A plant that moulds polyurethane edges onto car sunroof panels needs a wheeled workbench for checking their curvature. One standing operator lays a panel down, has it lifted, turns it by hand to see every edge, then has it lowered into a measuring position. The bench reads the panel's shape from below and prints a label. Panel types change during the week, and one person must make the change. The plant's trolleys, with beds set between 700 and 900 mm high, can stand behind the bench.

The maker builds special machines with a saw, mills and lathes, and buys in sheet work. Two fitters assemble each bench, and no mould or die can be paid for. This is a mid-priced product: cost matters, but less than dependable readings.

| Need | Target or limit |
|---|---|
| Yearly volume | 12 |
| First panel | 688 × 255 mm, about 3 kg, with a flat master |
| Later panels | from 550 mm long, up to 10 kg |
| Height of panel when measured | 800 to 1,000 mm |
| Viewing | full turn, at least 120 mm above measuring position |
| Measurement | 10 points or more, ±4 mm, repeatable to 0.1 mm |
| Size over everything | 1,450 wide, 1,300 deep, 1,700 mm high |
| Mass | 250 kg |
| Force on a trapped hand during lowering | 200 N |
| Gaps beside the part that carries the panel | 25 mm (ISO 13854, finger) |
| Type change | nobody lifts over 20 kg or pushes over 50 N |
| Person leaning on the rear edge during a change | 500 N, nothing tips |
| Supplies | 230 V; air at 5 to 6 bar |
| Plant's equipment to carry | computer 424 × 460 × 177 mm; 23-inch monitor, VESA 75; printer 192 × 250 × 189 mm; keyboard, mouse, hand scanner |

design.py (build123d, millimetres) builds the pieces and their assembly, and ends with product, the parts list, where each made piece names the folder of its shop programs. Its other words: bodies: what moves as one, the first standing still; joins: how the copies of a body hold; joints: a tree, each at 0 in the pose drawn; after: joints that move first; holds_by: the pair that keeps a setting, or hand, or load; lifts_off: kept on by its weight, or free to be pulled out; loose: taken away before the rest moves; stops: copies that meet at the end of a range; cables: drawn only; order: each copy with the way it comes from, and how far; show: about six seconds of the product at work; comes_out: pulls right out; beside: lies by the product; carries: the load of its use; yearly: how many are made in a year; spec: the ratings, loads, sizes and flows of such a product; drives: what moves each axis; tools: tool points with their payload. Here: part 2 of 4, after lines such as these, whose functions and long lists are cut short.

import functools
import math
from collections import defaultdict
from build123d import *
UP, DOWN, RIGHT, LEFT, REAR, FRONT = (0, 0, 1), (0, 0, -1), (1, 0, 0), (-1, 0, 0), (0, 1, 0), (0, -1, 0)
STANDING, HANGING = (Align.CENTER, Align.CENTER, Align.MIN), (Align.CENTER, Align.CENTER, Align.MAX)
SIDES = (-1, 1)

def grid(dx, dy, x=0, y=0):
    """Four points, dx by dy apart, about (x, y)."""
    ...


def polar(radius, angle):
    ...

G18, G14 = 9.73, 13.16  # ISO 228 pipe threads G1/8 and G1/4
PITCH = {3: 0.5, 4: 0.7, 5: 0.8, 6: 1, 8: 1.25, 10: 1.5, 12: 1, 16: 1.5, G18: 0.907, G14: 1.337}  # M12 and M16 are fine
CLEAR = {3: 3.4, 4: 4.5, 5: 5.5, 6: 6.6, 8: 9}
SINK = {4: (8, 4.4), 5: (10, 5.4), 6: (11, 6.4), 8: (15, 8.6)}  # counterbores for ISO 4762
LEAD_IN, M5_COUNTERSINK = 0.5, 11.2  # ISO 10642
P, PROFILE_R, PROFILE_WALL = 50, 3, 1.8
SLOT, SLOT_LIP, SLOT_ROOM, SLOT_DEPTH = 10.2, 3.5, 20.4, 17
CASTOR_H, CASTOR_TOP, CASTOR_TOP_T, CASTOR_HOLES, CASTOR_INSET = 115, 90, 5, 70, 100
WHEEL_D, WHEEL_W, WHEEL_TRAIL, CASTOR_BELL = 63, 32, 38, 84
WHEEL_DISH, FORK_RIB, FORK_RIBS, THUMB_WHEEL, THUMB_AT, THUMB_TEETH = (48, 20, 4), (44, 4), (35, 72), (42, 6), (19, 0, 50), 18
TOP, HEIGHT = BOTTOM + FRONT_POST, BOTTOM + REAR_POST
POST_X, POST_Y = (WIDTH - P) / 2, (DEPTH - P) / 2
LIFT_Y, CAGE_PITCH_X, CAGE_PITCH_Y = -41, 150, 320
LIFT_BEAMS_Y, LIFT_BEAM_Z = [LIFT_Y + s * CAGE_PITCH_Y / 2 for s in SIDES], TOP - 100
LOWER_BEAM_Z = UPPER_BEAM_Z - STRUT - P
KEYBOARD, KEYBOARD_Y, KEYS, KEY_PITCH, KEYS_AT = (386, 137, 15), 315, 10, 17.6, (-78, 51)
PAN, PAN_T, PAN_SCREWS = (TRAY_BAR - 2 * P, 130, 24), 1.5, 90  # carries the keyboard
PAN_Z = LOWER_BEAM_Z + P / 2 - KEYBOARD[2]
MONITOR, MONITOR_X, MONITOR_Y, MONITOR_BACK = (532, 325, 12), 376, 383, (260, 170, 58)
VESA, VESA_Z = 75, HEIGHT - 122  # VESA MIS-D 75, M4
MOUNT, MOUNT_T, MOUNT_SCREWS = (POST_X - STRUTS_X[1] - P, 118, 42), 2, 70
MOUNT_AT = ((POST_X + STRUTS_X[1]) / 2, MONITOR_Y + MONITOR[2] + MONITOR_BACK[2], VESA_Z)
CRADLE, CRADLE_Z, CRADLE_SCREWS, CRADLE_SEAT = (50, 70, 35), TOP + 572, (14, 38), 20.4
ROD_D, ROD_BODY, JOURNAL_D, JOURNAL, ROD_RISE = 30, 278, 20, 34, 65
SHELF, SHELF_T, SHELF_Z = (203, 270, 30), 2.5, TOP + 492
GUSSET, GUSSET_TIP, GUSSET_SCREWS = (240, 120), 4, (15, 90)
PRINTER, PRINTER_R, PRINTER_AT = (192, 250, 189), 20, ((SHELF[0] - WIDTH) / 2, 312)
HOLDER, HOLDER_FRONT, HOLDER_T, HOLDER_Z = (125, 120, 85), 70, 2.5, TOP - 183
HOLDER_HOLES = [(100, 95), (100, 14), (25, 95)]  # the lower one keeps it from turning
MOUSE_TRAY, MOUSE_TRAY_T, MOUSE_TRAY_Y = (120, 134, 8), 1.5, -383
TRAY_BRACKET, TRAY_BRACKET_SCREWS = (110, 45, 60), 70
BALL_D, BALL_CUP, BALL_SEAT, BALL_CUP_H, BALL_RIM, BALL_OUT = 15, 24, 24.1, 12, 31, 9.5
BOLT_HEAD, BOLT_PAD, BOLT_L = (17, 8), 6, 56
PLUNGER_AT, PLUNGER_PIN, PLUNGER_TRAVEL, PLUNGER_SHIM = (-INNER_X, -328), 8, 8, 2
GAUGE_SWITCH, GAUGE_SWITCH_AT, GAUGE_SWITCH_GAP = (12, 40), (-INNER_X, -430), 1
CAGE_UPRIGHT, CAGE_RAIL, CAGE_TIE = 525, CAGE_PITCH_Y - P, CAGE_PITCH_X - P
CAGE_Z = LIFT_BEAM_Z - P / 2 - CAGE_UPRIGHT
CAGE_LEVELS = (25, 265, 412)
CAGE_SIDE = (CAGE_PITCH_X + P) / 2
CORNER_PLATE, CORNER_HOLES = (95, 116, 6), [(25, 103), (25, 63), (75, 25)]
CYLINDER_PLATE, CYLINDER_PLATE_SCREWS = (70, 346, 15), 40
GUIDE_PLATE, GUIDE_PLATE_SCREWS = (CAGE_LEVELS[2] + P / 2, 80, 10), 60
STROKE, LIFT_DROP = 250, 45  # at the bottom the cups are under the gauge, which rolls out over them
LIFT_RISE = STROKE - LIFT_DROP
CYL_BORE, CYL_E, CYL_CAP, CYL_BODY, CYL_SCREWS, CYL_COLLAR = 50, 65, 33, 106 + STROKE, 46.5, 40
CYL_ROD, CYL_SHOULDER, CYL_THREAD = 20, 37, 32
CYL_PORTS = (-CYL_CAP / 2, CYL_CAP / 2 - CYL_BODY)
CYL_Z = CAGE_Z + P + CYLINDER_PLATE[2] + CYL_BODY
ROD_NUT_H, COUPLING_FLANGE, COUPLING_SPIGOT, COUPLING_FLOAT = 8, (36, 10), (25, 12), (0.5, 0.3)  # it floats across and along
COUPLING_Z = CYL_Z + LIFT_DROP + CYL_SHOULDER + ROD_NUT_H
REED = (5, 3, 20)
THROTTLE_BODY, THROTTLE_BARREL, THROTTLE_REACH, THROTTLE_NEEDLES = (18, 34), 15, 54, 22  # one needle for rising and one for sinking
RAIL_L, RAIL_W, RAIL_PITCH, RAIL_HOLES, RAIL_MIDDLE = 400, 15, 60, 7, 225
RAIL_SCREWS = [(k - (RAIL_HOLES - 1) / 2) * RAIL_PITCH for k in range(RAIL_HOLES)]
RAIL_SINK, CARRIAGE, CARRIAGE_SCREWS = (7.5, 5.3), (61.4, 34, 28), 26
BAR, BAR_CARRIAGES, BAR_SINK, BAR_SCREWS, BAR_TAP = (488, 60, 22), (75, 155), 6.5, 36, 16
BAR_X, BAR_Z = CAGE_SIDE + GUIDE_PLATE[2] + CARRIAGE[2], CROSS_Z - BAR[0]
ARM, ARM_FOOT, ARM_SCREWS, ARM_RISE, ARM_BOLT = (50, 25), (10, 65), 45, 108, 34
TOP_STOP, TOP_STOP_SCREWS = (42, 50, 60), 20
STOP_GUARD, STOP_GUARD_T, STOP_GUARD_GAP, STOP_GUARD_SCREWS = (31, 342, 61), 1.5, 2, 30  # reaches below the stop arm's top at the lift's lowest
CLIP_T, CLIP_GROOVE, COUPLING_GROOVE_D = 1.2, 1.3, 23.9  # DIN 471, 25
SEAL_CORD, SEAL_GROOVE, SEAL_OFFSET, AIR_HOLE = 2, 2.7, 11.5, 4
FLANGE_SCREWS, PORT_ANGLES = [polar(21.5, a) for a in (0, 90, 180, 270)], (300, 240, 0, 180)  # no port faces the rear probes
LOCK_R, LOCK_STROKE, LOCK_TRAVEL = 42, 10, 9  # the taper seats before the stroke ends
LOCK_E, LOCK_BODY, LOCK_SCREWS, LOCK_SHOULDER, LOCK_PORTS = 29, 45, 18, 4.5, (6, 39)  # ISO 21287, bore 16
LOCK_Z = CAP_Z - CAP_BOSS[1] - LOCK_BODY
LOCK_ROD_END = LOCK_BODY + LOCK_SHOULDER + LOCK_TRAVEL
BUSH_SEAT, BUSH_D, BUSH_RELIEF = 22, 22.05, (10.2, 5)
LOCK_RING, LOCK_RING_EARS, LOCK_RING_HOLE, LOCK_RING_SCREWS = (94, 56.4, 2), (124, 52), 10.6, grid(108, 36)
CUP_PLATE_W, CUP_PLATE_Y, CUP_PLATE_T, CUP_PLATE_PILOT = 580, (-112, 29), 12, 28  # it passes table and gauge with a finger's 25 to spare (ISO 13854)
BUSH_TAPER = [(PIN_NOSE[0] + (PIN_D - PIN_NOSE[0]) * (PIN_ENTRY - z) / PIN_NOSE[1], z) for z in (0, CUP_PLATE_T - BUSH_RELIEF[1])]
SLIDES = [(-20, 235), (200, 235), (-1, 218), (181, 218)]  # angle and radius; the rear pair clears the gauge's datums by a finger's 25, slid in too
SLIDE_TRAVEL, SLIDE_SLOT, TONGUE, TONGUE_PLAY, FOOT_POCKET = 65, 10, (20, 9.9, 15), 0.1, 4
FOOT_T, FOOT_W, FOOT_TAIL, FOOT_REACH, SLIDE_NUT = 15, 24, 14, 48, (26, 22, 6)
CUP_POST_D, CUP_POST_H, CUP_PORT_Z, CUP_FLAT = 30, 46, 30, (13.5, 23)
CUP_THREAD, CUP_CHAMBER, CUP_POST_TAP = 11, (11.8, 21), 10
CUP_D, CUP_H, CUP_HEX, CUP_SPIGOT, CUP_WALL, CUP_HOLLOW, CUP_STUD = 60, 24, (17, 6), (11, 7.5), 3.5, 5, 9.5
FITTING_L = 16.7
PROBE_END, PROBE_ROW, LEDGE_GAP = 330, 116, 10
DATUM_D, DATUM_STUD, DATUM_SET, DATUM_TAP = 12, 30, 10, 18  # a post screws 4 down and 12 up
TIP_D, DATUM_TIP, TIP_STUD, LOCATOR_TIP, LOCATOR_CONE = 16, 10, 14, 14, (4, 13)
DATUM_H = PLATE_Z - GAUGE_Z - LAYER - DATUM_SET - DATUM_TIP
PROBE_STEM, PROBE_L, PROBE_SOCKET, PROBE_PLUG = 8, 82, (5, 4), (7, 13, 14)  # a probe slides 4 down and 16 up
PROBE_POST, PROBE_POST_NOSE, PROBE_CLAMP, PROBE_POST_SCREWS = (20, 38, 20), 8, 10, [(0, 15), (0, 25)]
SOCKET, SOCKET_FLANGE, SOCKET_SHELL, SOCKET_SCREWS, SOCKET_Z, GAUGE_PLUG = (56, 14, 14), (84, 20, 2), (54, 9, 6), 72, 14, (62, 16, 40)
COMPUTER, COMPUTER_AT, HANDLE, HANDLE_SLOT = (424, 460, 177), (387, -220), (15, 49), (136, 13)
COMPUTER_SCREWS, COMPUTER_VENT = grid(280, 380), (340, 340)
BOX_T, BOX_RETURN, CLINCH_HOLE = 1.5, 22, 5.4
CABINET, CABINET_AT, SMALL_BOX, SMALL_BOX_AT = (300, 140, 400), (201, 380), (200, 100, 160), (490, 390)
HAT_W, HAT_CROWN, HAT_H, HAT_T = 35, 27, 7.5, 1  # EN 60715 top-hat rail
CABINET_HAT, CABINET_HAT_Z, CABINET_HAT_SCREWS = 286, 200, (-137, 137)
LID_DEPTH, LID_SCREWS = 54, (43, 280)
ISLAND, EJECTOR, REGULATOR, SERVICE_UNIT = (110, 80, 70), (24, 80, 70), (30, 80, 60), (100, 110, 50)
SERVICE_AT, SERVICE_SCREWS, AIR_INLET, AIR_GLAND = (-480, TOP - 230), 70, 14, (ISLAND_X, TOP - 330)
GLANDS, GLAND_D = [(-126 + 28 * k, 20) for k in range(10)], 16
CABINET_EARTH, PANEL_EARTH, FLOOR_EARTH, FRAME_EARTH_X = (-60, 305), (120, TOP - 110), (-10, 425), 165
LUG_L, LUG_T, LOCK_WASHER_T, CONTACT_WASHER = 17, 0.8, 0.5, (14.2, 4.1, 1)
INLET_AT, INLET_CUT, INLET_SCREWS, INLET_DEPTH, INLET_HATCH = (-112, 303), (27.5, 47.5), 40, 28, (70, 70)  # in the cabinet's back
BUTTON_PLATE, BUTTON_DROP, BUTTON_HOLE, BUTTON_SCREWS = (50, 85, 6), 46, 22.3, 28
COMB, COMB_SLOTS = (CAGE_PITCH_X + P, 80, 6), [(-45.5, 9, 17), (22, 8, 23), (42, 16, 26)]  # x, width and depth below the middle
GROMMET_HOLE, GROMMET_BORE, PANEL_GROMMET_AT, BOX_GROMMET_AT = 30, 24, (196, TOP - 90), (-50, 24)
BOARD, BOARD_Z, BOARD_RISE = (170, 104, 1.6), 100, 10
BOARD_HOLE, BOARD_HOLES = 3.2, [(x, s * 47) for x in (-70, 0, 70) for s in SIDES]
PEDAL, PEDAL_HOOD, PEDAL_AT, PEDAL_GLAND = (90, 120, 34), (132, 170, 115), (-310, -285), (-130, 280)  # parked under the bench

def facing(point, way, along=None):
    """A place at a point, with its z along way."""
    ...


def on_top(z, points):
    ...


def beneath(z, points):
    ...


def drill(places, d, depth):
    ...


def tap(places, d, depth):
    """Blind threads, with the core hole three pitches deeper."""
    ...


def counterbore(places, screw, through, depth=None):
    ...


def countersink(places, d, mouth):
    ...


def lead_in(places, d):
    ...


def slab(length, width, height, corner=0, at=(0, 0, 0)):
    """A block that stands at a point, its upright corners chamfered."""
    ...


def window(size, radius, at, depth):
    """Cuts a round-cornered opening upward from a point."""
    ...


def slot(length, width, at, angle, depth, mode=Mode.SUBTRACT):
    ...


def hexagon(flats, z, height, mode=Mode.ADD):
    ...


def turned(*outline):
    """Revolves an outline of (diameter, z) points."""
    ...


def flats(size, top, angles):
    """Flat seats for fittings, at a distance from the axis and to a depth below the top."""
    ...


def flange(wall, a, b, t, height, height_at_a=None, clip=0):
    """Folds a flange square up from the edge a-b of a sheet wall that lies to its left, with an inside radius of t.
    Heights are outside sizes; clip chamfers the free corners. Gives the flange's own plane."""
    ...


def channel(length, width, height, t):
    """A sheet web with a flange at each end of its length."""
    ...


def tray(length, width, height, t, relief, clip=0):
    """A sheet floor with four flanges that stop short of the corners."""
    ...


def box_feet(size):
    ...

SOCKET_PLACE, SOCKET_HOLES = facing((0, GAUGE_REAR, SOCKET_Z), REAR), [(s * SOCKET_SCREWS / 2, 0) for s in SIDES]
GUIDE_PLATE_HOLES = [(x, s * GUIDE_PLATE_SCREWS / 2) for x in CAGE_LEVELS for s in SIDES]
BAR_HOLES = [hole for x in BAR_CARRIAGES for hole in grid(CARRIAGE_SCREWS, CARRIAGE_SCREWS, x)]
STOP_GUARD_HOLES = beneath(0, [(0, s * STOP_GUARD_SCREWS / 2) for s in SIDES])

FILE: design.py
def make_lock_bush():
    (mouth, _), (throat, depth) = BUSH_TAPER
    with BuildPart() as bush:
        Cylinder(BUSH_D / 2, CUP_PLATE_T, align=STANDING)
        chamfer(bush.edges().sort_by(Axis.Z)[0], LEAD_IN)
        Cone(mouth / 2, throat / 2, depth, align=STANDING, mode=Mode.SUBTRACT)
        drill(on_top(CUP_PLATE_T, [(0, 0)]), *BUSH_RELIEF)
    return bush.part


def make_lock_ring():
    """The hard track under the cup plate on which the lock pin rides until it drops into its bush."""
    outside, bore, t = LOCK_RING
    with BuildPart() as ring:
        with BuildSketch():
            Circle(outside / 2)
            RectangleRounded(*LOCK_RING_EARS, 6)
            with Locations((0, -LOCK_R)):
                Circle(BUSH_SEAT / 2)
            Circle(bore / 2, mode=Mode.SUBTRACT)
        extrude(amount=t)
        drill(on_top(t, [(0, -LOCK_R)]), LOCK_RING_HOLE, t)
        drill(on_top(t, LOCK_RING_SCREWS), CLEAR[4], t)
    return ring.part


def make_cup_plate():
    t = CUP_PLATE_T
    with BuildPart() as plate:
        slab(CUP_PLATE_W, CUP_PLATE_Y[1] - CUP_PLATE_Y[0], t, 8, (0, sum(CUP_PLATE_Y) / 2, 0))
        for angle, radius in SLIDES:
            slot(SLIDE_TRAVEL + TONGUE[0] + TONGUE_PLAY, SLIDE_SLOT, (*polar(radius - SLIDE_TRAVEL / 2, angle), 0), angle, t)
        for at, d in (((0, 0), CUP_PLATE_PILOT), ((0, -LOCK_R), BUSH_SEAT)):
            drill(on_top(t, [at]), d, t)
            lead_in(on_top(t, [at]), d)
        drill(on_top(t, FLANGE_SCREWS), CLEAR[5], t)
        countersink(on_top(t, FLANGE_SCREWS), CLEAR[5], M5_COUNTERSINK)
        drill(on_top(t, LOCK_RING_SCREWS), 4, t)  # M4
    return plate.part


def make_slide_foot():
    """Its origin lies under the clamp screw."""
    with BuildPart() as foot:
        with BuildSketch():
            Polygon((-FOOT_TAIL, -FOOT_W / 2), (FOOT_REACH, -FOOT_W / 2), (FOOT_REACH, FOOT_W / 2), (-FOOT_TAIL, FOOT_W / 2), align=None)
            with Locations((FOOT_REACH, 0)):
                Circle(FOOT_W / 2)
        extrude(amount=FOOT_T)
        slot(TONGUE[0] + TONGUE_PLAY, SLIDE_SLOT, (0, 0, 0), 0, FOOT_POCKET)  # keys it to the nut's tongue
        counterbore(on_top(FOOT_T, [(0, 0)]), 6, FOOT_T)
        counterbore(beneath(0, [(FOOT_REACH, 0)]), 6, FOOT_T)
    return foot.part


def make_slide_nut():
    height = SLIDE_NUT[2] + TONGUE[2]
    with BuildPart() as nut:
        slab(*SLIDE_NUT, 2)
        slot(*TONGUE[:2], (0, 0, SLIDE_NUT[2]), 0, TONGUE[2], Mode.ADD)
        drill(on_top(height, [(0, 0)]), 6, height)  # M6
    return nut.part


CUP_PORT = facing((-CUP_FLAT[0], 0, CUP_PORT_Z), LEFT)


def make_cup_post():
    with BuildPart() as post:
        Cylinder(CUP_POST_D / 2, CUP_POST_H, align=STANDING)
        chamfer(post.edges().filter_by(GeomType.CIRCLE), LEAD_IN)
        drill(on_top(CUP_POST_H, [(0, 0)]), G14, CUP_THREAD)
        drill(on_top(CUP_POST_H, [(0, 0)]), *CUP_CHAMBER)
        tap(beneath(0, [(0, 0)]), 6, CUP_POST_TAP)
        flats(CUP_FLAT, CUP_POST_H, [180])
        drill([CUP_PORT], 5, CUP_FLAT[0])  # M5
    return post.part


# ---------------------------------------------------------------- probes

def stud_relief(d):
    """Root diameter and width of the groove in which a stud's thread ends."""
    return round(d - 1.3 * PITCH[d], 1), round(1.6 * PITCH[d] + 0.2)


def studded(d, height, thread, stud, cone=None):
    """A round post on z = 0 with a threaded stud below it; cone is the diameter and length of a pointed top."""
    (root, width), (tip, taper) = stud_relief(thread), cone or (d - 2 * LEAD_IN, LEAD_IN)
    turned((0, -stud), (thread - 2, -stud), (thread, 1 - stud), (thread, -width), (root, -width), (root, 0), (d, 0), (d, height - taper), (tip, height), (0, height))


PROBE_SET_SCREW = facing((PROBE_POST[0] / 2, 0, PROBE_POST[2] - PROBE_CLAMP / 2), RIGHT)


def make_probe_post():
    """Its head overhangs the ledge, so that the probe's plug hangs free in the window."""
    width, length, height = PROBE_POST
    with BuildPart() as post:
        slab(*PROBE_POST, 2, (0, length / 2 - PROBE_POST_NOSE, 0))
        with Locations((0, LEDGE_GAP, 0)):
            Box(width, length, height - PROBE_CLAMP, align=(Align.CENTER, Align.MAX, Align.MIN), mode=Mode.SUBTRACT)
        drill(on_top(height, [(0, 0)]), PROBE_STEM, PROBE_CLAMP)  # gauge stem 8 h6
        lead_in(on_top(height, [(0, 0)]), PROBE_STEM)
        drill(on_top(height, PROBE_POST_SCREWS), CLEAR[4], height)
        drill([PROBE_SET_SCREW], 4, width / 2)  # M4
    return post.part


def make_datum_post():
    with BuildPart() as post:
        studded(DATUM_D, DATUM_H, 8, DATUM_STUD)
        tap(on_top(DATUM_H, [(0, 0)]), 6, DATUM_TAP)
    return post.part


def make_datum_tip():
    with BuildPart() as tip:
        studded(TIP_D, DATUM_TIP, 6, TIP_STUD)
    return tip.part


def make_locator_tip():
    """The panel's edge slides down its cone and is pushed against its side."""
    with BuildPart() as tip:
        studded(TIP_D, LOCATOR_TIP + LOCATOR_CONE[1], 6, TIP_STUD, LOCATOR_CONE)
    return tip.part


# ---------------------------------------------------------------- fittings of the gantry and frame

def make_cradle():
    """Lies on the face that goes against the strut; its y is up."""
    width, height, t = CRADLE
    with BuildPart() as block:
        slab(*CRADLE, 2, (0, height / 2, 0))
        slot(2 * CRADLE_SEAT, CRADLE_SEAT, (0, ROD_RISE - JOURNAL_D / 2 + CRADLE_SEAT, 0), 90, t)
        counterbore(on_top(t, [(0, y) for y in CRADLE_SCREWS]), 8, t)
    return block.part


def make_roll_rod():
    with BuildPart() as rod:
        Cylinder(ROD_D / 2, ROD_BODY)
        chamfer(rod.edges().filter_by(GeomType.CIRCLE), 1)
        Cylinder(JOURNAL_D / 2, ROD_BODY + 2 * JOURNAL)
        ends = rod.edges().filter_by(GeomType.CIRCLE).sort_by(Axis.Z)
        chamfer([ends[0], ends[-1]], 1)
    return rod.part


SHELF_HOLE = facing(((P - SHELF[0]) / 2, SHELF[1] / 2 - SHELF_T, SHELF[2] / 2 + SHELF_T), FRONT)


def make_printer_shelf():
    with BuildPart() as shelf:
        tray(*SHELF, SHELF_T, 0.5)
        drill([SHELF_HOLE], 7, SHELF_T)
    return shelf.part


def make_shelf_gusset():
    """Its x runs forward from the post and its y up to the shelf."""
    (reach, height), t = GUSSET, SHELF_T
    with BuildPart() as gusset:
        with BuildSketch():
            Polygon((2 * t, 0), (reach, 0), (reach, GUSSET_TIP), (6 * t, height), (2 * t, height), align=None)
        extrude(amount=t)
        flange(Plane.XY, (2 * t, height), (2 * t, 0), t, P, clip=4)
        drill([facing((t, height - z, P / 2), RIGHT) for z in GUSSET_SCREWS], CLEAR[6], t)
        mirror(about=Plane.XZ, mode=Mode.REPLACE)
    return gusset.part


def end_holes(size, pitch, rise, t):
    """Places on the inner faces of a tray's end flanges."""
    return [facing((x, y, rise), LEFT if x > 0 else RIGHT) for x, y in grid(size[0] - 2 * t, pitch)]


PAN_HOLES = end_holes(PAN, PAN_SCREWS, PAN_Z - LOWER_BEAM_Z, PAN_T)
MOUNT_HOLES = end_holes(MOUNT, MOUNT_SCREWS, POST_Y - MOUNT_AT[1], MOUNT_T)
VESA_HOLES = on_top(MOUNT_T, grid(VESA, VESA, MONITOR_X - MOUNT_AT[0]))


def make_keyboard_pan():
    with BuildPart() as pan:
        tray(*PAN, PAN_T, 0.5)
        drill(PAN_HOLES, CLEAR[6], PAN_T)
    return pan.part


def make_monitor_mount():
    with BuildPart() as mount:
        tray(*MOUNT, MOUNT_T, 0.5)
        drill(MOUNT_HOLES, CLEAR[6], MOUNT_T)
        drill(VESA_HOLES, CLEAR[4], MOUNT_T)
    return mount.part


def make_scanner_holder():
    """Lies on its back; its origin is the lower left corner."""
    (width, height, depth), t = HOLDER, HOLDER_T
    left, right, low, relief = 2 * t, width - 2 * t, 2 * t, 0.5
    with BuildPart() as holder:
        slab(right - left, height - low, t, at=(width / 2, (height + low) / 2, 0))
        bottom = flange(Plane.XY, (left + relief, low), (right - relief, low), t, depth - 2 * t)
        flange(bottom, (right - left - 2 * relief, depth - 4 * t), (0, depth - 4 * t), t, HOLDER_FRONT)
        flange(Plane.XY, (right, low + relief), (right, height), t, depth)
        flange(Plane.XY, (left, height), (left, low + relief), t, depth)
        with BuildSketch(Plane.YZ):
            Polygon((height, 3 * t), (height, depth), (HOLDER_FRONT, depth), align=None)
        extrude(amount=width, mode=Mode.SUBTRACT)
        drill(on_top(t, HOLDER_HOLES), CLEAR[6], t)
    return holder.part


def make_mouse_tray():
    with BuildPart() as pan:
        tray(*MOUSE_TRAY, MOUSE_TRAY_T, 4, 2)
    return pan.part


TRAY_BRACKET_HOLES = on_top(MOUSE_TRAY_T, [(s * TRAY_BRACKET_SCREWS / 2, (P - TRAY_BRACKET[1]) / 2) for s in SIDES])
BUTTON_PLATE_HOLES = on_top(BUTTON_PLATE[2], [(s * BUTTON_SCREWS / 2, 0) for s in SIDES])
COMB_HOLES = on_top(COMB[2], [(s * CAGE_PITCH_X / 2, 0) for s in SIDES])


def make_tray_bracket():
    """Its two flanges are the ribs under the mouse tray; its y is down."""
    with BuildPart() as bracket:
        channel(*TRAY_BRACKET, MOUSE_TRAY_T)
        drill(TRAY_BRACKET_HOLES, CLEAR[6], MOUSE_TRAY_T)
    return bracket.part


def make_button_plate():
    t = BUTTON_PLATE[2]
    with BuildPart() as plate:
        slab(*BUTTON_PLATE, 6, (0, (BUTTON_PLATE[1] - BUTTON_PLATE[0]) / 2 - BUTTON_DROP, 0))
        drill(BUTTON_PLATE_HOLES, CLEAR[6], t)
        drill(on_top(t, [(0, -BUTTON_DROP)]), BUTTON_HOLE, t)  # IEC 60947-5-1, 22
    return plate.part


def make_cable_comb():
    """The lift's hoses and leads lie in its slots, tied through the hole under each; it faces the rear."""
    _, height, t = COMB
    with BuildPart() as comb:
        slab(*COMB, 6)
        drill(COMB_HOLES, CLEAR[6], t)
        for x, width, depth in COMB_SLOTS:
            slot(2 * height, width, (-x, height - depth, 0), 90, t)
            drill(on_top(t, [(-x, -depth - 7)]), 5, t)
    return comb.part


# ---------------------------------------------------------------- boxes

def inside_back(size, points):
    return [facing((x, size[1] / 2 - 2 * BOX_T, z), FRONT) for x, z in points]


def behind(places, depth):
    """The places on the far side of a wall."""
    return [place * Pos(0, 0, -depth) * Rot(180, 0, 0) for place in places]


LID_HOLES = [facing((x, LID_SCREWS[0] - CABINET[1] / 2, z), RIGHT if x > 0 else LEFT) for x, z in grid(CABINET[0], LID_SCREWS[1], 0, CABINET[2] / 2)]
COVER_HOLES = [facing((x, SMALL_BOX[1] / 2, z), REAR) for x, z in grid(SMALL_BOX[0] - BOX_RETURN - 4, SMALL_BOX[2] - 40, 0, SMALL_BOX[2] / 2)]


def chassis(size, screws, sides=False):
    """Floor, back and roof of a box, and its sides if the cover is a shallow lid."""
    (width, depth, height), t = size, BOX_T
    x, front, back, top = width / 2 - (3 if sides else 2) * t, -depth / 2 + t + 0.5, depth / 2 - t, height - 4 * t
    slab(2 * x, back - 2 * t - front, t, at=(0, (back - 2 * t + front) / 2, 0))
    wall = flange(Plane.XY, (x, back - 2 * t), (-x, back - 2 * t), t, height - 2 * t)
    flange(wall, (2 * x, top), (0, top), t, back - front)
    if sides:
        flange(wall, (2 * x, 0.5), (2 * x, top - 0.5), t, back - front - t)
        flange(wall, (0, top - 0.5), (0, 0.5), t, back - front - t)
    drill(on_top(t, box_feet(size)) + behind(screws, 2 * t), CLINCH_HOLE, t)


INLET_PLACE = facing((INLET_AT[0], CABINET[1] / 2 - BOX_T, INLET_AT[1]), REAR, LEFT)
INLET_HOLES = [(s * INLET_SCREWS / 2, 0) for s in SIDES]


def make_cabinet_chassis():
    with BuildPart() as box:
        chassis(CABINET, LID_HOLES, sides=True)
        drill(inside_back(CABINET, [(x, CABINET_HAT_Z) for x in CABINET_HAT_SCREWS] + [CABINET_EARTH]), CLEAR[4], BOX_T)
        drill(on_top(CABINET[2], GLANDS), GLAND_D + 0.3, BOX_T)
        with BuildSketch(Plane(INLET_PLACE)):
            RectangleRounded(*INLET_CUT, 1)  # IEC 60320 C14 inlet
        extrude(amount=-BOX_T, mode=Mode.SUBTRACT)
        drill([INLET_PLACE * hole for hole in on_top(0, INLET_HOLES)], CLEAR[3], BOX_T)
    return box.part


def make_cabinet_cover():
    """A shallow lid that comes off to the front; it lies on its face."""
    size = CABINET[0], CABINET[2], LID_DEPTH
    with BuildPart() as lid:
        channel(*size, BOX_T)
        drill(end_holes(size, LID_SCREWS[1], LID_SCREWS[0], BOX_T), CLEAR[4], BOX_T)
    return lid.part


def make_box_chassis():
    with BuildPart() as box:
        chassis(SMALL_BOX, COVER_HOLES)
        drill(inside_back(SMALL_BOX, [(x, BOARD_Z + z) for x, z in BOARD_HOLES]), CLEAR[3], BOX_T)
        drill(inside_back(SMALL_BOX, [BOX_GROMMET_AT]), GROMMET_HOLE, BOX_T)
    return box.part


def make_box_cover():
    """Front and sides, with returns that are screwed to the back; it lifts off upward."""
    (width, depth, height), t = SMALL_BOX, BOX_T
    front, x = Plane((0, -depth / 2, height / 2), x_dir=LEFT, z_dir=REAR), width / 2 - 2 * t
    with BuildPart() as box:
        slab(2 * x, t, height, at=(0, (t - depth) / 2, 0))
        for s in SIDES:
            side = flange(front, (s * x, -s * height / 2), (s * x, s * height / 2), t, depth - 2 * t)
            flange(side, (height, depth - 4 * t), (0, depth - 4 * t), t, BOX_RETURN)
        drill(COVER_HOLES, CLEAR[4], t)
    return box.part


def make_probe_board():
    with BuildPart() as board:
        slab(*BOARD)
        drill(on_top(BOARD[2], BOARD_HOLES), BOARD_HOLE, BOARD[2])
    return board.part


# ---------------------------------------------------------------- standard parts

CAP_HEAD, BUTTON_HEAD = {3: 5.5, 4: 7, 5: 8.5, 6: 10, 8: 13}, {3: 5.7, 4: 7.6, 6: 10.5, 10: 17.5}
HEX_KEY, NUTS = {3: 2.5, 4: 3, 5: 4, 6: 5, 8: 6}, {3: (5.5, 2.4), 4: (7, 3.2), 8: (13, 4), 12: (17, 4), 16: (24, ROD_NUT_H)}
TEE_NUT, TEE_NUT_NECK = (9.8, 19.5, 6), 2.5


def ring(outside, bore, height, z=0):
    turned((bore, z), (outside, z), (outside, z + height), (bore, z + height))


def make_cap_screw(d, length):
    with BuildPart() as screw:
        turned((0, -length), (d, -length), (d, 0), (CAP_HEAD[d], 0), (CAP_HEAD[d], d), (0, d))
        hexagon(HEX_KEY[d], d / 2, d, Mode.SUBTRACT)
    return screw.part


def make_button_screw(d, length):
    head, height = BUTTON_HEAD[d], 0.55 * d
    with BuildPart() as screw:
        turned((0, -length), (d, -length), (d, 0), (head, 0), (head, 0.15 * height), (0.85 * head, 0.55 * height), (0.45 * head, height), (0, height))
        hexagon(0.6 * d, 0.4 * height, height, Mode.SUBTRACT)
    return screw.part


def make_countersunk_screw(d, length):
    with BuildPart() as screw:
        turned((0, -length), (d, -length), (d, -0.62 * d), (2.24 * d, 0), (0, 0))
        hexagon(0.6 * d, -0.4 * d, d, Mode.SUBTRACT)
    return screw.part


def make_set_screw(d, length):
    with BuildPart() as screw:
        Cylinder(d / 2, length, align=HANGING)
        hexagon(d / 2, -length / 2, length, Mode.SUBTRACT)
    return screw.part


def make_nut(d, size=None):
    flats, height = size or NUTS[d]
    with BuildPart() as nut:
        hexagon(flats, 0, height)
        drill(on_top(height, [(0, 0)]), d, height)
    return nut.part


def make_ring(outside, bore, height):
    with BuildPart() as part:
        ring(outside, bore, height)
    return part.part


def make_dowel(d, length):
    with BuildPart() as pin:
        Cylinder(d / 2, length, align=STANDING)
        chamfer(pin.edges().filter_by(GeomType.CIRCLE), d / 12)
    return pin.part


def make_clinch_nut():
    with BuildPart() as nut:
        turned((4, -0.9), (CLINCH_HOLE, -0.9), (CLINCH_HOLE, 0), (7.9, 0), (7.9, 2), (4, 2))
    return nut.part


def make_hammer_nut(d):
    """The slot runs along x; two round corners let it turn a quarter."""
    width, length, t = TEE_NUT
    with BuildPart() as nut:
        for across, height in ((length, -t), (width, TEE_NUT_NECK)):
            with BuildSketch() as plan:
                Rectangle(width, across)
                fillet([v for v in plan.vertices() if v.X * v.Y > 0], 0.48 * width)
            extrude(amount=height)
        drill(on_top(TEE_NUT_NECK, [(0, 0)]), d, t + TEE_NUT_NECK)
    return nut.part


def make_spring_pin(d, length):
    with BuildPart() as pin:
        turned((0.62 * d, 0), (0.82 * d, 0), (d, 0.22 * d), (d, length - 0.22 * d), (0.82 * d, length), (0.62 * d, length))
        Box(0.12 * d, d, length, align=(Align.CENTER, Align.MAX, Align.MIN), mode=Mode.SUBTRACT)
    return pin.part


def make_circlip(root):
    with BuildPart() as clip:
        with BuildSketch():
            with Locations((0, 0.5)):
                Circle(root / 2 + 2.1)
            with Locations((0, -root / 2 - 1)):
                RectangleRounded(11.6, 4.4, 1.5)
                Rectangle(3.6, 6, mode=Mode.SUBTRACT)
                with GridLocations(7.6, 0, 2, 1):
                    Circle(1, mode=Mode.SUBTRACT)
            Circle(root / 2, mode=Mode.SUBTRACT)
        extrude(amount=CLIP_T / 2, both=True)
    return clip.part


def make_o_ring(bore):
    with BuildPart() as seal:
        Torus((bore + SEAL_CORD) / 2, SEAL_CORD / 2)
    return seal.part


def make_grommet(t):
    with BuildPart() as grommet:
        turned((GROMMET_BORE, 2), (GROMMET_HOLE + 5, 2), (GROMMET_HOLE + 5, 0), (GROMMET_HOLE, 0), (GROMMET_HOLE, -t),
               (GROMMET_HOLE + 3, -t), (GROMMET_HOLE + 3, -t - 1), (GROMMET_HOLE - 1, -t - 3), (GROMMET_BORE, -t - 3))
    return grommet.part


def make_gland():
    with BuildPart() as gland:
        turned((0, -8), (GLAND_D, -8), (GLAND_D, 5), (21, 5), (21, 19), (15, 25), (0, 25))
        hexagon(19, 0, 3.5)
        drill(on_top(25, [(0, 0)]), 8, 33)
    return gland.part


def make_earth_lug():
    """Its barrel points along x."""
    with BuildPart() as lug:
        ring(8, 4.3, LUG_T)
        slab(6, 4, LUG_T, at=(6, 0, 0))
        with Locations(facing((LUG_L, 0, 2), RIGHT)):
            Cylinder(2, 9, align=HANGING)
    return lug.part


def make_hat_rail(length, screws):
    with BuildPart() as rail:
        slab(length, HAT_CROWN, HAT_H)
        slab(length, HAT_W, HAT_T, at=(0, 0, HAT_H - HAT_T))
        with Locations((0, 0, HAT_T)):
            Box(length, HAT_CROWN - 2 * HAT_T, HAT_H, align=STANDING, mode=Mode.SUBTRACT)
        drill(on_top(HAT_T, [(x, 0) for x in screws]), CLEAR[4], HAT_T)
    return rail.part


# ---------------------------------------------------------------- bought units

def make_castor():
    """Stands on the floor under its swivel axis, the levelling pad wound up."""
    plate, axle = CASTOR_H - CASTOR_TOP_T, (-WHEEL_TRAIL, WHEEL_D / 2)
    with BuildPart() as castor:
        turned((0, 29), (CASTOR_BELL - 6, 29), (CASTOR_BELL, 34), (CASTOR_BELL, 58), (68, 90), (74, 94), (74, plate), (0, plate))
        with BuildSketch(Plane.XZ):
            Polygon((axle[0] - 13, axle[1]), (axle[0], axle[1] - 12), (0, 32), (0, 88), (-30, 88), align=None)
            with Locations(axle):
                Circle(14)
        extrude(amount=WHEEL_W / 2 + 6, both=True)
        with BuildSketch(Plane.XZ):
            with Locations(*[Location(axle, angle) for angle in FORK_RIBS]):
                Rectangle(*FORK_RIB, align=(Align.MIN, Align.CENTER))
        extrude(amount=WHEEL_W / 2 + 8, both=True)
        with Locations(facing((axle[0], 0, axle[1]), REAR)):
            Cylinder(9, WHEEL_W + 18)
            Cylinder(WHEEL_D / 2 + 4, WHEEL_W + 1, mode=Mode.SUBTRACT)
            Cylinder(5, WHEEL_W + 2)
        with Locations((THUMB_AT[0], 0, 22)):
            Cylinder(19, 8, align=STANDING)
        with Locations((CASTOR_BELL / 2, 0, THUMB_AT[2])):
            Box(26, THUMB_WHEEL[0] + 4, THUMB_WHEEL[1] + 2, mode=Mode.SUBTRACT)
        with BuildSketch(Plane(THUMB_AT)):  # the thumb wheel in its window
            Circle(THUMB_WHEEL[0] / 2)
            with PolarLocations(THUMB_WHEEL[0] / 2, THUMB_TEETH):
                Circle(2, mode=Mode.SUBTRACT)
        extrude(amount=THUMB_WHEEL[1] / 2, both=True)
        drill(on_top(plate, [(0, 0)]), 16.1, 10)
        drill(on_top(plate - 10, [(0, 0)]), 25, 4)
    return castor.part


def make_castor_top():
    plate = CASTOR_H - CASTOR_TOP_T
    with BuildPart() as top:
        turned((0, plate - 13), (24, plate - 13), (24, plate - 10.1), (16, plate - 10.1), (16, plate), (0, plate))
        slab(CASTOR_TOP, CASTOR_TOP, CASTOR_TOP_T, 4, (0, 0, plate))
        drill(on_top(CASTOR_H, grid(CASTOR_HOLES, CASTOR_HOLES)), CLEAR[8], CASTOR_TOP_T)
    return top.part


def make_castor_wheel():
    with BuildPart() as wheel:
        Cylinder(WHEEL_D / 2, WHEEL_W)
        fillet(wheel.edges().filter_by(GeomType.CIRCLE), 6)
        with BuildSketch(*[Plane.XY.offset(s * WHEEL_W / 2) for s in SIDES]):
            Circle(WHEEL_DISH[0] / 2)
            Circle(WHEEL_DISH[1] / 2, mode=Mode.SUBTRACT)
        extrude(amount=WHEEL_DISH[2], both=True, mode=Mode.SUBTRACT)
        Cylinder(5.05, WHEEL_W, mode=Mode.SUBTRACT)
    return wheel.part


def make_ball_transfer():
    with BuildPart() as unit:
        turned((0, -BALL_CUP_H), (BALL_CUP - 2, -BALL_CUP_H), (BALL_CUP, 1 - BALL_CUP_H), (BALL_CUP, 0), (BALL_RIM, 0), (BALL_RIM, 2), (BALL_CUP, 2), (BALL_D + 1, 8), (0, 8))
        with Locations((0, 0, BALL_OUT - BALL_D / 2)):
            Sphere(BALL_D / 2)
    return unit.part


def make_stop_bolt():
    """Its origin is the face of its pad."""
    with BuildPart() as bolt:
        turned((0, -BOLT_L), (6.5, -BOLT_L), (8, 1 - BOLT_L), (8, -BOLT_PAD), (0, -BOLT_PAD))
        hexagon(BOLT_HEAD[0], -BOLT_PAD - BOLT_HEAD[1], BOLT_HEAD[1])
    return bolt.part


def make_stop_pad():
    with BuildPart() as pad:
        Cylinder(BOLT_HEAD[0] / 2, BOLT_PAD, align=HANGING)
        fillet(pad.edges().sort_by(Axis.Z)[-1], 2)
    return pad.part


def make_plunger_body():
    with BuildPart() as body:
        hexagon(19, 0, 8)
        Cylinder(8, 26, align=HANGING)
        drill(on_top(8, [(0, 0)]), 5.1, 34)
        drill(beneath(-26, [(0, 0)]), PLUNGER_PIN + 0.05, 10 + PLUNGER_TRAVEL)
    return body.part


def make_plunger_pin():
    tip = -26 - PLUNGER_TRAVEL
    with BuildPart() as pin:
        turned((0, tip), (PLUNGER_PIN - 1, tip), (PLUNGER_PIN - 0.03, tip + 0.5), (PLUNGER_PIN - 0.03, -16), (5, -16), (5, 8), (18, 8), (16, 24), (31, 28), (31, 34), (22, 37), (0, 37))
    return pin.part


def make_gauge_switch():
    """Its origin is the sensing face."""
    with BuildPart() as switch:
        Cylinder(GAUGE_SWITCH[0] / 2, GAUGE_SWITCH[1], align=HANGING)
        chamfer(switch.edges().filter_by(GeomType.CIRCLE), LEAD_IN)
    return switch.part


def make_lift_cylinder():
    """The front face lies on z = 0 and the ports face -x."""
    with BuildPart() as body:
        with BuildSketch(Plane.XY.offset(-CYL_CAP), Plane.XY.offset(-CYL_BODY)):
            RectangleRounded(CYL_E, CYL_E, 5)
        extrude(amount=CYL_CAP)
        with BuildSketch(Plane.XY.offset(-CYL_CAP)):
            Circle(CYL_BORE / 2 + 5)
            with GridLocations(CYL_SCREWS, CYL_SCREWS, 2, 2):
                Circle(7.5)
            with Locations((0, CYL_BORE / 2 + 5)):
                Rectangle(REED[0], 2 * REED[1], mode=Mode.SUBTRACT)
        extrude(amount=2 * CYL_CAP - CYL_BODY)
        Cylinder(CYL_COLLAR / 2 - 0.05, 27, align=STANDING)
        with Locations((0, 0, -CYL_BODY)):
            Cylinder(CYL_COLLAR / 2 - 0.05, 4, align=HANGING)
        drill(on_top(-CYL_CAP, [(0, 0)]), CYL_BORE, CYL_BODY - 2 * CYL_CAP)
        drill(on_top(CYL_CAP, [(0, 0)]), CYL_ROD + 0.2, 2 * CYL_CAP)
        drill(on_top(0, grid(CYL_SCREWS, CYL_SCREWS)) + beneath(-CYL_BODY, grid(CYL_SCREWS, CYL_SCREWS)), 8, 16)
        drill([facing((-CYL_E / 2, 0, z), LEFT) for z in CYL_PORTS], G14, 16)
        drill([facing((-19, 0, z), way) for z, way in zip(CYL_PORTS, (UP, DOWN))], 5, CYL_CAP)
        drill([facing((-CYL_E / 2, 16, z + 6), LEFT) for z in CYL_PORTS], 6, 2)  # cushion screws
    return body.part

def make_lift_rod():
    low, piston, end = CYL_CAP - CYL_BODY, CYL_BODY - 2 * CYL_CAP - STROKE - 0.2, CYL_SHOULDER + CYL_THREAD
    with BuildPart() as rod:
        turned((0, low), (CYL_BORE - 0.2, low), (CYL_BORE - 0.2, low + piston), (CYL_ROD, low + piston), (CYL_ROD, CYL_SHOULDER), (16, CYL_SHOULDER), (16, end - 1), (14, end), (0, end))
    return rod.part


def make_silencer():
    with BuildPart() as silencer:
        turned((0, -7), (G14, -7), (G14, 4), (14, 4), (11, 8), (0, 8))
        hexagon(16, 0, 4)
        drill(beneath(-7, [(0, 0)]), 8, 12)
    return silencer.part


def make_lock_cylinder():
    """The rear face lies on z = 0 and the ports face +x."""
    with BuildPart() as body:
        slab(LOCK_E, LOCK_E, LOCK_BODY, 2)
        drill(on_top(LOCK_BODY - 12, [(0, 0)]), 16, LOCK_STROKE + 11)
        drill(on_top(LOCK_BODY, [(0, 0)]), 8.1, 12)
        drill(on_top(LOCK_BODY, grid(LOCK_SCREWS, LOCK_SCREWS)), 4, 9)
        drill([facing((LOCK_E / 2, 0, z), RIGHT) for z in LOCK_PORTS], 5, 9)
        drill([facing((6.5, 0, z), way) for z, way in zip(LOCK_PORTS, (DOWN, UP))], 2, 8)
        with Locations((0, -LOCK_E / 2, LOCK_BODY / 2)):
            Box(REED[0], 2 * REED[1], LOCK_BODY, mode=Mode.SUBTRACT)
    return body.part


def make_lock_rod():
    """Drawn out."""
    piston, end = LOCK_BODY - 12 - LOCK_STROKE + LOCK_TRAVEL, LOCK_ROD_END
    with BuildPart() as rod:
        turned((0, piston - 11), (15.9, piston - 11), (15.9, piston), (8, piston), (8, end), (0, end))
        drill(on_top(end, [(0, 0)]), 4, 10)
    return rod.part


def make_reed_switch():
    with BuildPart() as switch:
        Box(*REED)
    return switch.part


def rail_section(play):
    w, waist, h = RAIL_W / 2 + play, RAIL_W / 2 - 2 + play, RAIL_W + play
    flank = [(w, 0), (w, 6.8), (waist, 8.7), (waist, 10.2), (w, 12), (w, h)]
    with BuildSketch(Plane.YZ) as section:
        Polygon(*flank, *[(-y, z) for y, z in reversed(flank)], align=None)
    return section.sketch


def make_ball_rail():
    holes = on_top(RAIL_W, [(x, 0) for x in RAIL_SCREWS])
    with BuildPart() as rail:
        extrude(rail_section(0), amount=RAIL_L / 2, both=True)
        drill(holes, CLEAR[4], RAIL_W)
        drill(holes, *RAIL_SINK)
    return rail.part


def make_carriage():
    (length, width, height), gap = CARRIAGE, 4.3
    with BuildPart() as carriage:
        slab(39.4, width, height - gap, at=(0, 0, gap))
        slab(length, width - 1, height - gap - 1, at=(0, 0, gap))  # end caps with wipers
        extrude(rail_section(0.05), amount=length / 2, both=True, mode=Mode.SUBTRACT)
        drill(on_top(height, grid(CARRIAGE_SCREWS, CARRIAGE_SCREWS)), 4, 6)
    return carriage.part


def make_push_in_fitting():
    with BuildPart() as fitting:
        turned((0, -4), (5, -4), (5, 0), (9.8, 0), (9.8, FITTING_L - 2), (8, FITTING_L - 2), (8, FITTING_L), (0, FITTING_L))
        hexagon(10, 0, 4)
        drill(on_top(FITTING_L, [(0, 0)]), 4, 15)
        drill(on_top(FITTING_L, [(0, 0)]), 2.5, FITTING_L + 4)
    return fitting.part


ELBOW_RISE, ELBOW_REACH = 13, 20


def make_elbow(thread, tube, body, height, rise=ELBOW_RISE):
    """A swivel elbow whose tube leaves along +x."""
    with BuildPart() as elbow:
        turned((0, -6), (thread, -6), (thread, 0), (body, 0), (body, height - 1), (body - 2, height), (0, height))
        hexagon(body + 1, 0, rise - 8)
        with Locations(facing((0, 0, rise), RIGHT)):
            Cylinder(tube / 2 + 2.5, ELBOW_REACH, align=STANDING)
        drill([facing((ELBOW_REACH, 0, rise), RIGHT)], tube, ELBOW_REACH + 3)
        drill(beneath(-6, [(0, 0)]), tube - 2.5, rise + 6)
    return elbow.part


def make_throttle():
    """Two opposed one-way throttles in a swivel elbow whose tube leaves along +x; the second needle stands on its barrel."""
    body, height = THROTTLE_BODY
    with BuildPart() as throttle:
        turned((0, -6), (G14, -6), (G14, 0), (body, 0), (body, height - 1), (body - 2, height), (0, height))
        hexagon(body + 1, 0, 5)
        with Locations(facing((0, 0, ELBOW_RISE), RIGHT)):
            Cylinder(THROTTLE_BARREL / 2, THROTTLE_REACH, align=STANDING)
        with Locations((THROTTLE_NEEDLES, 0, ELBOW_RISE)):
            Cylinder(THROTTLE_BARREL / 2 - 1, height - ELBOW_RISE, align=STANDING)
        drill([facing((THROTTLE_REACH, 0, ELBOW_RISE), RIGHT)], 8, THROTTLE_REACH + 3)
        drill(beneath(-6, [(0, 0)]), 5.5, ELBOW_RISE + 6)
    return throttle.part


def make_cup_fitting():
    top = CUP_HEX[1] + CUP_SPIGOT[1]
    with BuildPart() as fitting:
        turned((0, -CUP_STUD), (G14, -CUP_STUD), (G14, 0), (CUP_SPIGOT[0], 0), (CUP_SPIGOT[0], top), (0, top))
        hexagon(CUP_HEX[0], 0, CUP_HEX[1])
        drill(on_top(top, [(0, 0)]), 6, top + CUP_STUD)
    return fitting.part


def make_suction_cup():
    bore, neck, seat, roof = CUP_SPIGOT[0], CUP_SPIGOT[0] + 2 * CUP_WALL, CUP_HEX[1], CUP_H - CUP_HOLLOW
    with BuildPart() as cup:
        turned((bore, seat), (neck, seat), (neck, seat + 6), (44, roof - 2.5), (CUP_D, CUP_H - 1), (CUP_D, CUP_H), (CUP_D - 2, CUP_H), (40, roof), (bore, roof))
    return cup.part


def make_probe():
    with BuildPart() as probe:
        turned((0, 0), (PROBE_STEM - 0.02, 0), (PROBE_STEM - 0.02, PROBE_L - 22), (6.5, PROBE_L - 22), (6.5, PROBE_L - 8), (4.5, PROBE_L - 8), (4.5, PROBE_L - 2), (1.5, PROBE_L), (0, PROBE_L))
        Cylinder(PROBE_SOCKET[0] / 2, PROBE_SOCKET[1], align=HANGING)
    return probe.part


def make_probe_plug():
    """Hangs from the probe's foot; its lead leaves along +x."""
    d, height, reach = PROBE_PLUG
    with BuildPart() as plug:
        Cylinder(d / 2, height, align=HANGING)
        with Locations(facing((0, 0, d / 2 - height), RIGHT)):
            Cylinder(d / 2 - 0.5, reach, align=STANDING)
        drill([Pos()], PROBE_SOCKET[0], PROBE_SOCKET[1] + 1)
    return plug.part


def make_gauge_socket():
    with BuildPart() as socket:
        Box(*SOCKET, align=HANGING)
        slab(*SOCKET_FLANGE, 2)
        slab(*SOCKET_SHELL, 2, (0, 0, SOCKET_FLANGE[2]))
        drill(on_top(SOCKET_FLANGE[2], SOCKET_HOLES), CLEAR[4], SOCKET_FLANGE[2])
    return socket.part


def make_gauge_plug():
    with BuildPart() as plug:
        slab(*GAUGE_PLUG)
        chamfer(plug.edges().filter_by(Axis.Y).group_by(Axis.Z)[-1], 20)
        Box(*SOCKET_SHELL, align=STANDING, mode=Mode.SUBTRACT)
    return plug.part


def make_computer():
    (width, depth, height), (t, reach) = COMPUTER, HANDLE
    with BuildPart() as case:
        slab(*COMPUTER)
        with BuildSketch(Plane.YZ.offset(-width / 2)) as handle:
            with Locations((-depth / 2, 0)):
                Rectangle(reach, height, align=(Align.MAX, Align.MIN))
            fillet(handle.vertices().group_by(Axis.X)[0], 20)
            with Locations((-depth / 2 - 31, height / 2)):
                SlotOverall(*HANDLE_SLOT, rotation=90, mode=Mode.SUBTRACT)
        extrude(amount=t)
        drill(beneath(0, COMPUTER_SCREWS), 4, 8)
        with Locations((80 - width / 2, depth / 2, 25)):
            Box(120, 10, 30, mode=Mode.SUBTRACT)  # socket panel
    return case.part


def make_monitor():
    """Lies on its screen; its y is down, from the middle of the VESA holes."""
    drop = MONITOR[1] / 2 - (HEIGHT - VESA_Z)
    with BuildPart() as monitor:
        slab(*MONITOR, at=(0, drop, 0))
        slab(*MONITOR_BACK, 12, (0, drop - 8, MONITOR[2]))
        drill(on_top(MONITOR[2] + MONITOR_BACK[2], grid(VESA, VESA)), 4, 10)
    return monitor.part


def make_keyboard():
    with BuildPart() as keyboard:
        slab(*KEYBOARD)
        fillet(keyboard.edges().filter_by(Axis.Z).group_by(Axis.Y)[0], 15)
        with Locations((*KEYS_AT, KEYBOARD[2])):
            with GridLocations(KEY_PITCH, 0, KEYS, 1):
                Box(13, 10, 2, align=STANDING)
    return keyboard.part


def make_printer():
    with BuildPart() as printer:
        slab(*PRINTER)
        fillet(printer.edges().group_by(Axis.Z)[-1], PRINTER_R)
    return printer.part


def make_rail_unit(size):
    """A case that clips on a top-hat rail along x, with a terminal ledge above and below."""
    width, height, depth = size
    with BuildPart() as unit:
        slab(width, height, 0.6 * depth, at=(0, 0, HAT_H - 3))
        slab(width, 0.6 * height, depth, at=(0, 0, HAT_H - 3))
        with Locations((0, 0, HAT_H)):
            Box(width, HAT_W, HAT_T, align=HANGING, mode=Mode.SUBTRACT)
            Box(width, HAT_W - 3, HAT_H, align=HANGING, mode=Mode.SUBTRACT)
    return unit.part


def make_service_unit():
    """Shut-off valve, filter-regulator and soft-start valve; the air comes in from +x."""
    width, height, depth = SERVICE_UNIT
    with BuildPart() as unit:
        slab(width, 40, depth, 3)
        with Locations(facing((0, -10, depth / 2), REAR)):
            Cylinder(18, height)
        with Locations(facing((width / 2, 0, depth / 2), RIGHT)):
            Cylinder(AIR_INLET / 2, 20, align=STANDING)
            Cylinder(4, 20, align=STANDING, mode=Mode.SUBTRACT)
        with Locations(facing((width / 2 - 16, 20, depth / 2), REAR)):
            Cylinder(12, 18, align=STANDING)  # the shut-off knob
        drill(beneath(0, [(s * SERVICE_SCREWS / 2, 0) for s in SIDES]), 4, 10)
    return unit.part


def make_mains_inlet():
    with BuildPart() as inlet:
        slab(50, 51.5, 3, 9)
        Box(INLET_CUT[0] - 0.8, INLET_CUT[1] - 0.8, INLET_DEPTH, align=HANGING)
        window((22, 16), 2, (0, -12, -14), 17)
        slab(19, 12, 4, at=(0, 14, 3))
        drill(on_top(3, INLET_HOLES), CLEAR[3], 3)
    return inlet.part


def make_stop_button():
    with BuildPart() as button:
        turned((0, -47), (20, -47), (20, -16), (22, -16), (22, 0), (29.5, 0), (29.5, 11), (20, 11), (20, 20), (40, 22), (40, 33), (26, 39), (0, 39))
    return button.part


def make_hand_button():
    with BuildPart() as button:
        turned((0, -52), (20, -52), (20, -16), (22, -16), (22, 0), (29.5, 0), (29.5, 11), (22.5, 11), (22.5, 16), (0, 16))
    return button.part


def make_pedal():
    """Its hood is open to the front only."""
    (width, length, height), (across, deep, high), t = PEDAL, PEDAL_HOOD, 3
    with BuildPart() as pedal:
        slab(*PEDAL_HOOD)
        fillet(pedal.edges().filter_by(Axis.Y).group_by(Axis.Z)[-1], 18)
        with BuildSketch(Plane.XZ.offset(t - deep / 2)) as room:
            with Locations((0, high / 2)):
                Rectangle(across - 2 * t, high - 2 * t)
            fillet(room.vertices().group_by(Axis.Y)[-1], 18 - t)
        extrude(amount=deep, mode=Mode.SUBTRACT)
        with BuildSketch(Plane.YZ):
            Polygon((-length / 2, 0), (length / 2, 0), (length / 2, height), (length / 4, height), (-length / 2, height / 2), align=None)
        extrude(amount=width / 2, both=True)
    return pedal.part


# ---------------------------------------------------------------- places, in the order of assembly

PLACES, BODIES, JOINS = defaultdict(list), defaultdict(list, frame=[]), []


def new_copy(name, place, body="frame"):
    PLACES[name].append(place)
    BODIES[body].append(last(name))
    return last(name)


def last(name):
    return f"{name}-{len(PLACES[name])}"


def z_of(place):
    return tuple(round(v, 6) for v in Plane(place).z_dir)


def put(name, place, way=UP, travel=100, body="frame", join=None):
    """A step that puts one copy in; join is (piece, kind), to the latest copy of that piece."""
    other = join and last(join[0])
    copy = new_copy(name, place, body)
    if join:
        JOINS.append([copy, other, join[1]])
    return {"put": [copy], "from": way, "travel": travel}


def together(*steps):
    return {**steps[0], "put": [copy for step in steps for copy in step["put"]]}


def group(name, steps, way=UP, travel=100):
    return [{"group": name, "steps": steps}, {"put": ["@" + name], "from": way, "travel": travel}]


def fit(name, base, places, sunk=0, body="frame", join=None, travel=None):
    """One step for like parts that go in along their own z, sunk below the given places of a piece."""
    travel = travel or (int(name.rpartition("x")[2]) + sunk + 5 if "screw M" in name else 30)
    return together(*[put(name, base * place * Pos(0, 0, -sunk), z_of(base * place), travel, body, join) for place in places])


def hammer_nuts(d, base, places, thickness, along):
    """A nut in the slot behind each hole of a piece; each drops in and turns a quarter."""
    steps = []
    for place in places:
        at, way = (base * place * Pos(0, 0, -thickness - SLOT_LIP)).position, z_of(base * place)
        steps.append({**put(f"Hammer nut M{d}", facing(at, way, along), way, 20), "turn": {"at": at, "axis": way, "angle": 90}})
    return steps


def by_way(places):
    return {z_of(place): [p for p in places if z_of(p) == z_of(place)] for place in places}.values()


def bolted(name, base, places, thickness, along, screw, way, travel=100, sunk=0):
    """Nuts, piece and screws for a piece that is bolted to profile slots which run along a direction."""
    d = int(screw.split("M")[-1].split("x")[0])
    return [*hammer_nuts(d, base, places, thickness, along), put(name, base, way, travel), *[fit(screw, base, like, sunk) for like in by_way(places)]]


def through_bolts(screw, base, places, grip):
    """Screws from one side and nuts from the other."""
    return [fit(screw, base, places), fit("Nut " + screw.split()[-1].split("x")[0], base, behind(places, grip), travel=12)]


def earth_stud(place, wall, screw, angles):
    """A screw through a wall, with a toothed washer that bites through the coat, and lugs between two nuts."""
    way, z = z_of(place), LOCK_WASHER_T + NUTS[4][1]
    steps = [fit(screw, place, beneath(-wall, [(0, 0)])), put("Earth lock washer", place, way, 20), put("Nut M4", place * Pos(0, 0, LOCK_WASHER_T), way, 20)]
    steps += [put("Earth lug", place * Pos(0, 0, z + k * LUG_T) * Rot(0, 0, angle), way, 20) for k, angle in enumerate(angles)]
    return steps + [put("Nut M4", place * Pos(0, 0, z + len(angles) * LUG_T), way, 20)]


def lying(start, axis):
    return facing(start, axis, LEFT if axis == REAR else None)


def frame_screws(place, length, ends=2):
    """Central screws in a profile's ends; their heads slide into the slot of the member that it meets."""
    return [fit("Frame screw M10x25", place, [end], -SLOT_LIP) for end in (facing((0, 0, length), UP), facing((0, 0, 0), DOWN))[:ends]]


def member(name, start, axis, length, way, travel):
    """A profile with its two screws started, slid into place."""
    place = lying(start, axis)
    steps = [put(name, place), *frame_screws(place, length)]
    return group(last(name).lower().replace("-", " "), steps, way, travel)


def cage_side(s):
    x, (front, rear) = s * CAGE_PITCH_X / 2, LIFT_BEAMS_Y
    steps = [put("Cage upright", Pos(x, front, CAGE_Z))]
    for level in CAGE_LEVELS:
        steps += member("Cage rail", (x, front + P / 2, CAGE_Z + level), REAR, CAGE_RAIL, UP, CAGE_UPRIGHT + P)
    steps.append(put("Cage upright", Pos(x, rear, CAGE_Z), UP, CAGE_UPRIGHT + P))
    return steps + [step for y in LIFT_BEAMS_Y for step in frame_screws(Pos(x, y, CAGE_Z), CAGE_UPRIGHT, 1)]


def cage():
    steps = cage_side(-1)
    for y in LIFT_BEAMS_Y:
        steps += member("Cage tie", (-CAGE_TIE / 2, y, CAGE_Z + P / 2), RIGHT, CAGE_TIE, DOWN, 2 * P)
    steps += group("right cage side", cage_side(1), UP, CAGE_UPRIGHT + P)
    t = CORNER_PLATE[2]
    for sx in SIDES:
        for sy in SIDES:
            outward = sx == sy
            at = facing((sx * CAGE_SIDE, LIFT_Y + sy * ((CAGE_PITCH_Y + P) / 2 + (0 if outward else t)), CAGE_Z), (0, sx, 0), (-sx, 0, 0))
            holes = on_top(t, CORNER_HOLES) if outward else beneath(0, CORNER_HOLES)
            steps += [*hammer_nuts(6, at, holes[:2], t, UP), *hammer_nuts(6, at, holes[2:], t, RIGHT), put("Corner plate", at, (0, sy, 0), 30), fit("Button screw M6x16", at, holes)]
    return steps


def stop_bolt(place, nut_depth, body):
    """A padded bolt and its lock nut, screwed in as one."""
    way = z_of(place)
    steps = [together(put("Stop bolt", place, body=body), put("Stop pad", place, body=body, join=("Stop bolt", "glue"))), put("Lock nut M8", place * Pos(0, 0, -nut_depth), tuple(-v for v in way), BOLT_L, body)]
    return group(last("Stop bolt").lower().replace("-", " "), steps, way, BOLT_L)


def lift_drive():
    plate, t, cylinder = Pos(0, LIFT_Y, CAGE_Z + P), CYLINDER_PLATE[2], Pos(0, LIFT_Y, CYL_Z)
    feet = on_top(t, grid(CYLINDER_PLATE_SCREWS, CAGE_PITCH_Y))
    steps = bolted("Cylinder plate", plate, feet, t, RIGHT, "Cap screw M8x16", UP, CAGE_UPRIGHT, SINK[8][1])
    # Air only lifts: the rod side breathes through a silencer, so nothing but its own weight brings the lift down
    vent, feed = [facing((-CYL_E / 2, 0, z), LEFT, REAR) for z in CYL_PORTS]
    steps += group("cylinder", [together(put("Lift cylinder", cylinder), put("Lift rod", cylinder * Pos(0, 0, LIFT_DROP), body="lift")), fit("Silencer", cylinder, [vent])], UP, CAGE_UPRIGHT)
    steps += [fit("Cap screw M8x30", plate, beneath(0, grid(CYL_SCREWS, CYL_SCREWS))), fit("Throttle", cylinder, [feed], travel=100)]
    for z in (0, STROKE):
        steps.append(put("Reed switch", cylinder * Pos(0, CYL_BORE / 2 + 5 - REED[1] / 2, CYL_CAP - CYL_BODY + 20 + z), REAR, 200, join=("Lift cylinder", "clamp")))
    return steps + [put("Rod nut", Pos(0, LIFT_Y, COUPLING_Z - ROD_NUT_H), UP, 150, "lift")]


def lift_guide(s):
    out, t = (s, 0, 0), GUIDE_PLATE[2]
    plate, bar = facing((s * CAGE_SIDE, LIFT_Y, CAGE_Z), out, UP), facing((s * BAR_X, LIFT_Y, BAR_Z), out, UP)
    rail = plate * Pos(RAIL_MIDDLE, 0, t)
    steps = bolted("Guide plate", plate, on_top(t, GUIDE_PLATE_HOLES), t, REAR, "Cap screw M6x12", out, 30, SINK[6][1])
    steps += [put("Ball rail", rail, out, 30), fit("Cap screw M4x16", rail, on_top(RAIL_W, [(x, 0) for x in RAIL_SCREWS]), RAIL_SINK[1])]
    steps += [put("Carriage", bar * Pos(x, 0, -CARRIAGE[2]), UP, CAGE_UPRIGHT, "lift") for x in BAR_CARRIAGES]
    steps += [put("Slide bar", bar, out, 30, "lift"), fit("Cap screw M4x20", bar, on_top(BAR[2], BAR_HOLES), BAR_SINK, "lift")]
    x, y, stop_z = s * (BAR_X + BAR[2] / 2), LIFT_Y - BAR[1] / 2, CAGE_Z + CAGE_LEVELS[2]
    arm = facing((x + BAR[2] / 2, y, BAR_Z + ARM_RISE), LEFT, FRONT)
    steps += [put("Stop arm", arm, FRONT, 200, "lift"), fit("Cap screw M5x16", arm, [facing((ARM_FOOT[0], k * ARM_SCREWS / 2, BAR[2] / 2), RIGHT) for k in SIDES], body="lift")]
    pad_z = stop_z - TOP_STOP[1] / 2 - LIFT_RISE
    steps += stop_bolt(Pos(x, y - ARM_BOLT, pad_z), pad_z - BAR_Z - ARM_RISE - ARM[1] / 2, "lift")
    holes = on_top(TOP_STOP[2], [(k * TOP_STOP_SCREWS / 2, 0) for k in SIDES])
    steps += bolted("Top stop", facing((s * CAGE_SIDE, y - ARM_BOLT, stop_z), out), holes, TOP_STOP[2], REAR, "Cap screw M8x70", out)
    guard = facing((x, y - ARM_BOLT - TOP_STOP[0] / 2 - STOP_GUARD_T, stop_z), REAR)
    return steps + [put("Stop guard", guard, FRONT), fit("Button screw M4x8", guard, STOP_GUARD_HOLES)]


LOCK_AT = Pos(0, LIFT_Y - LOCK_R, LOCK_Z)
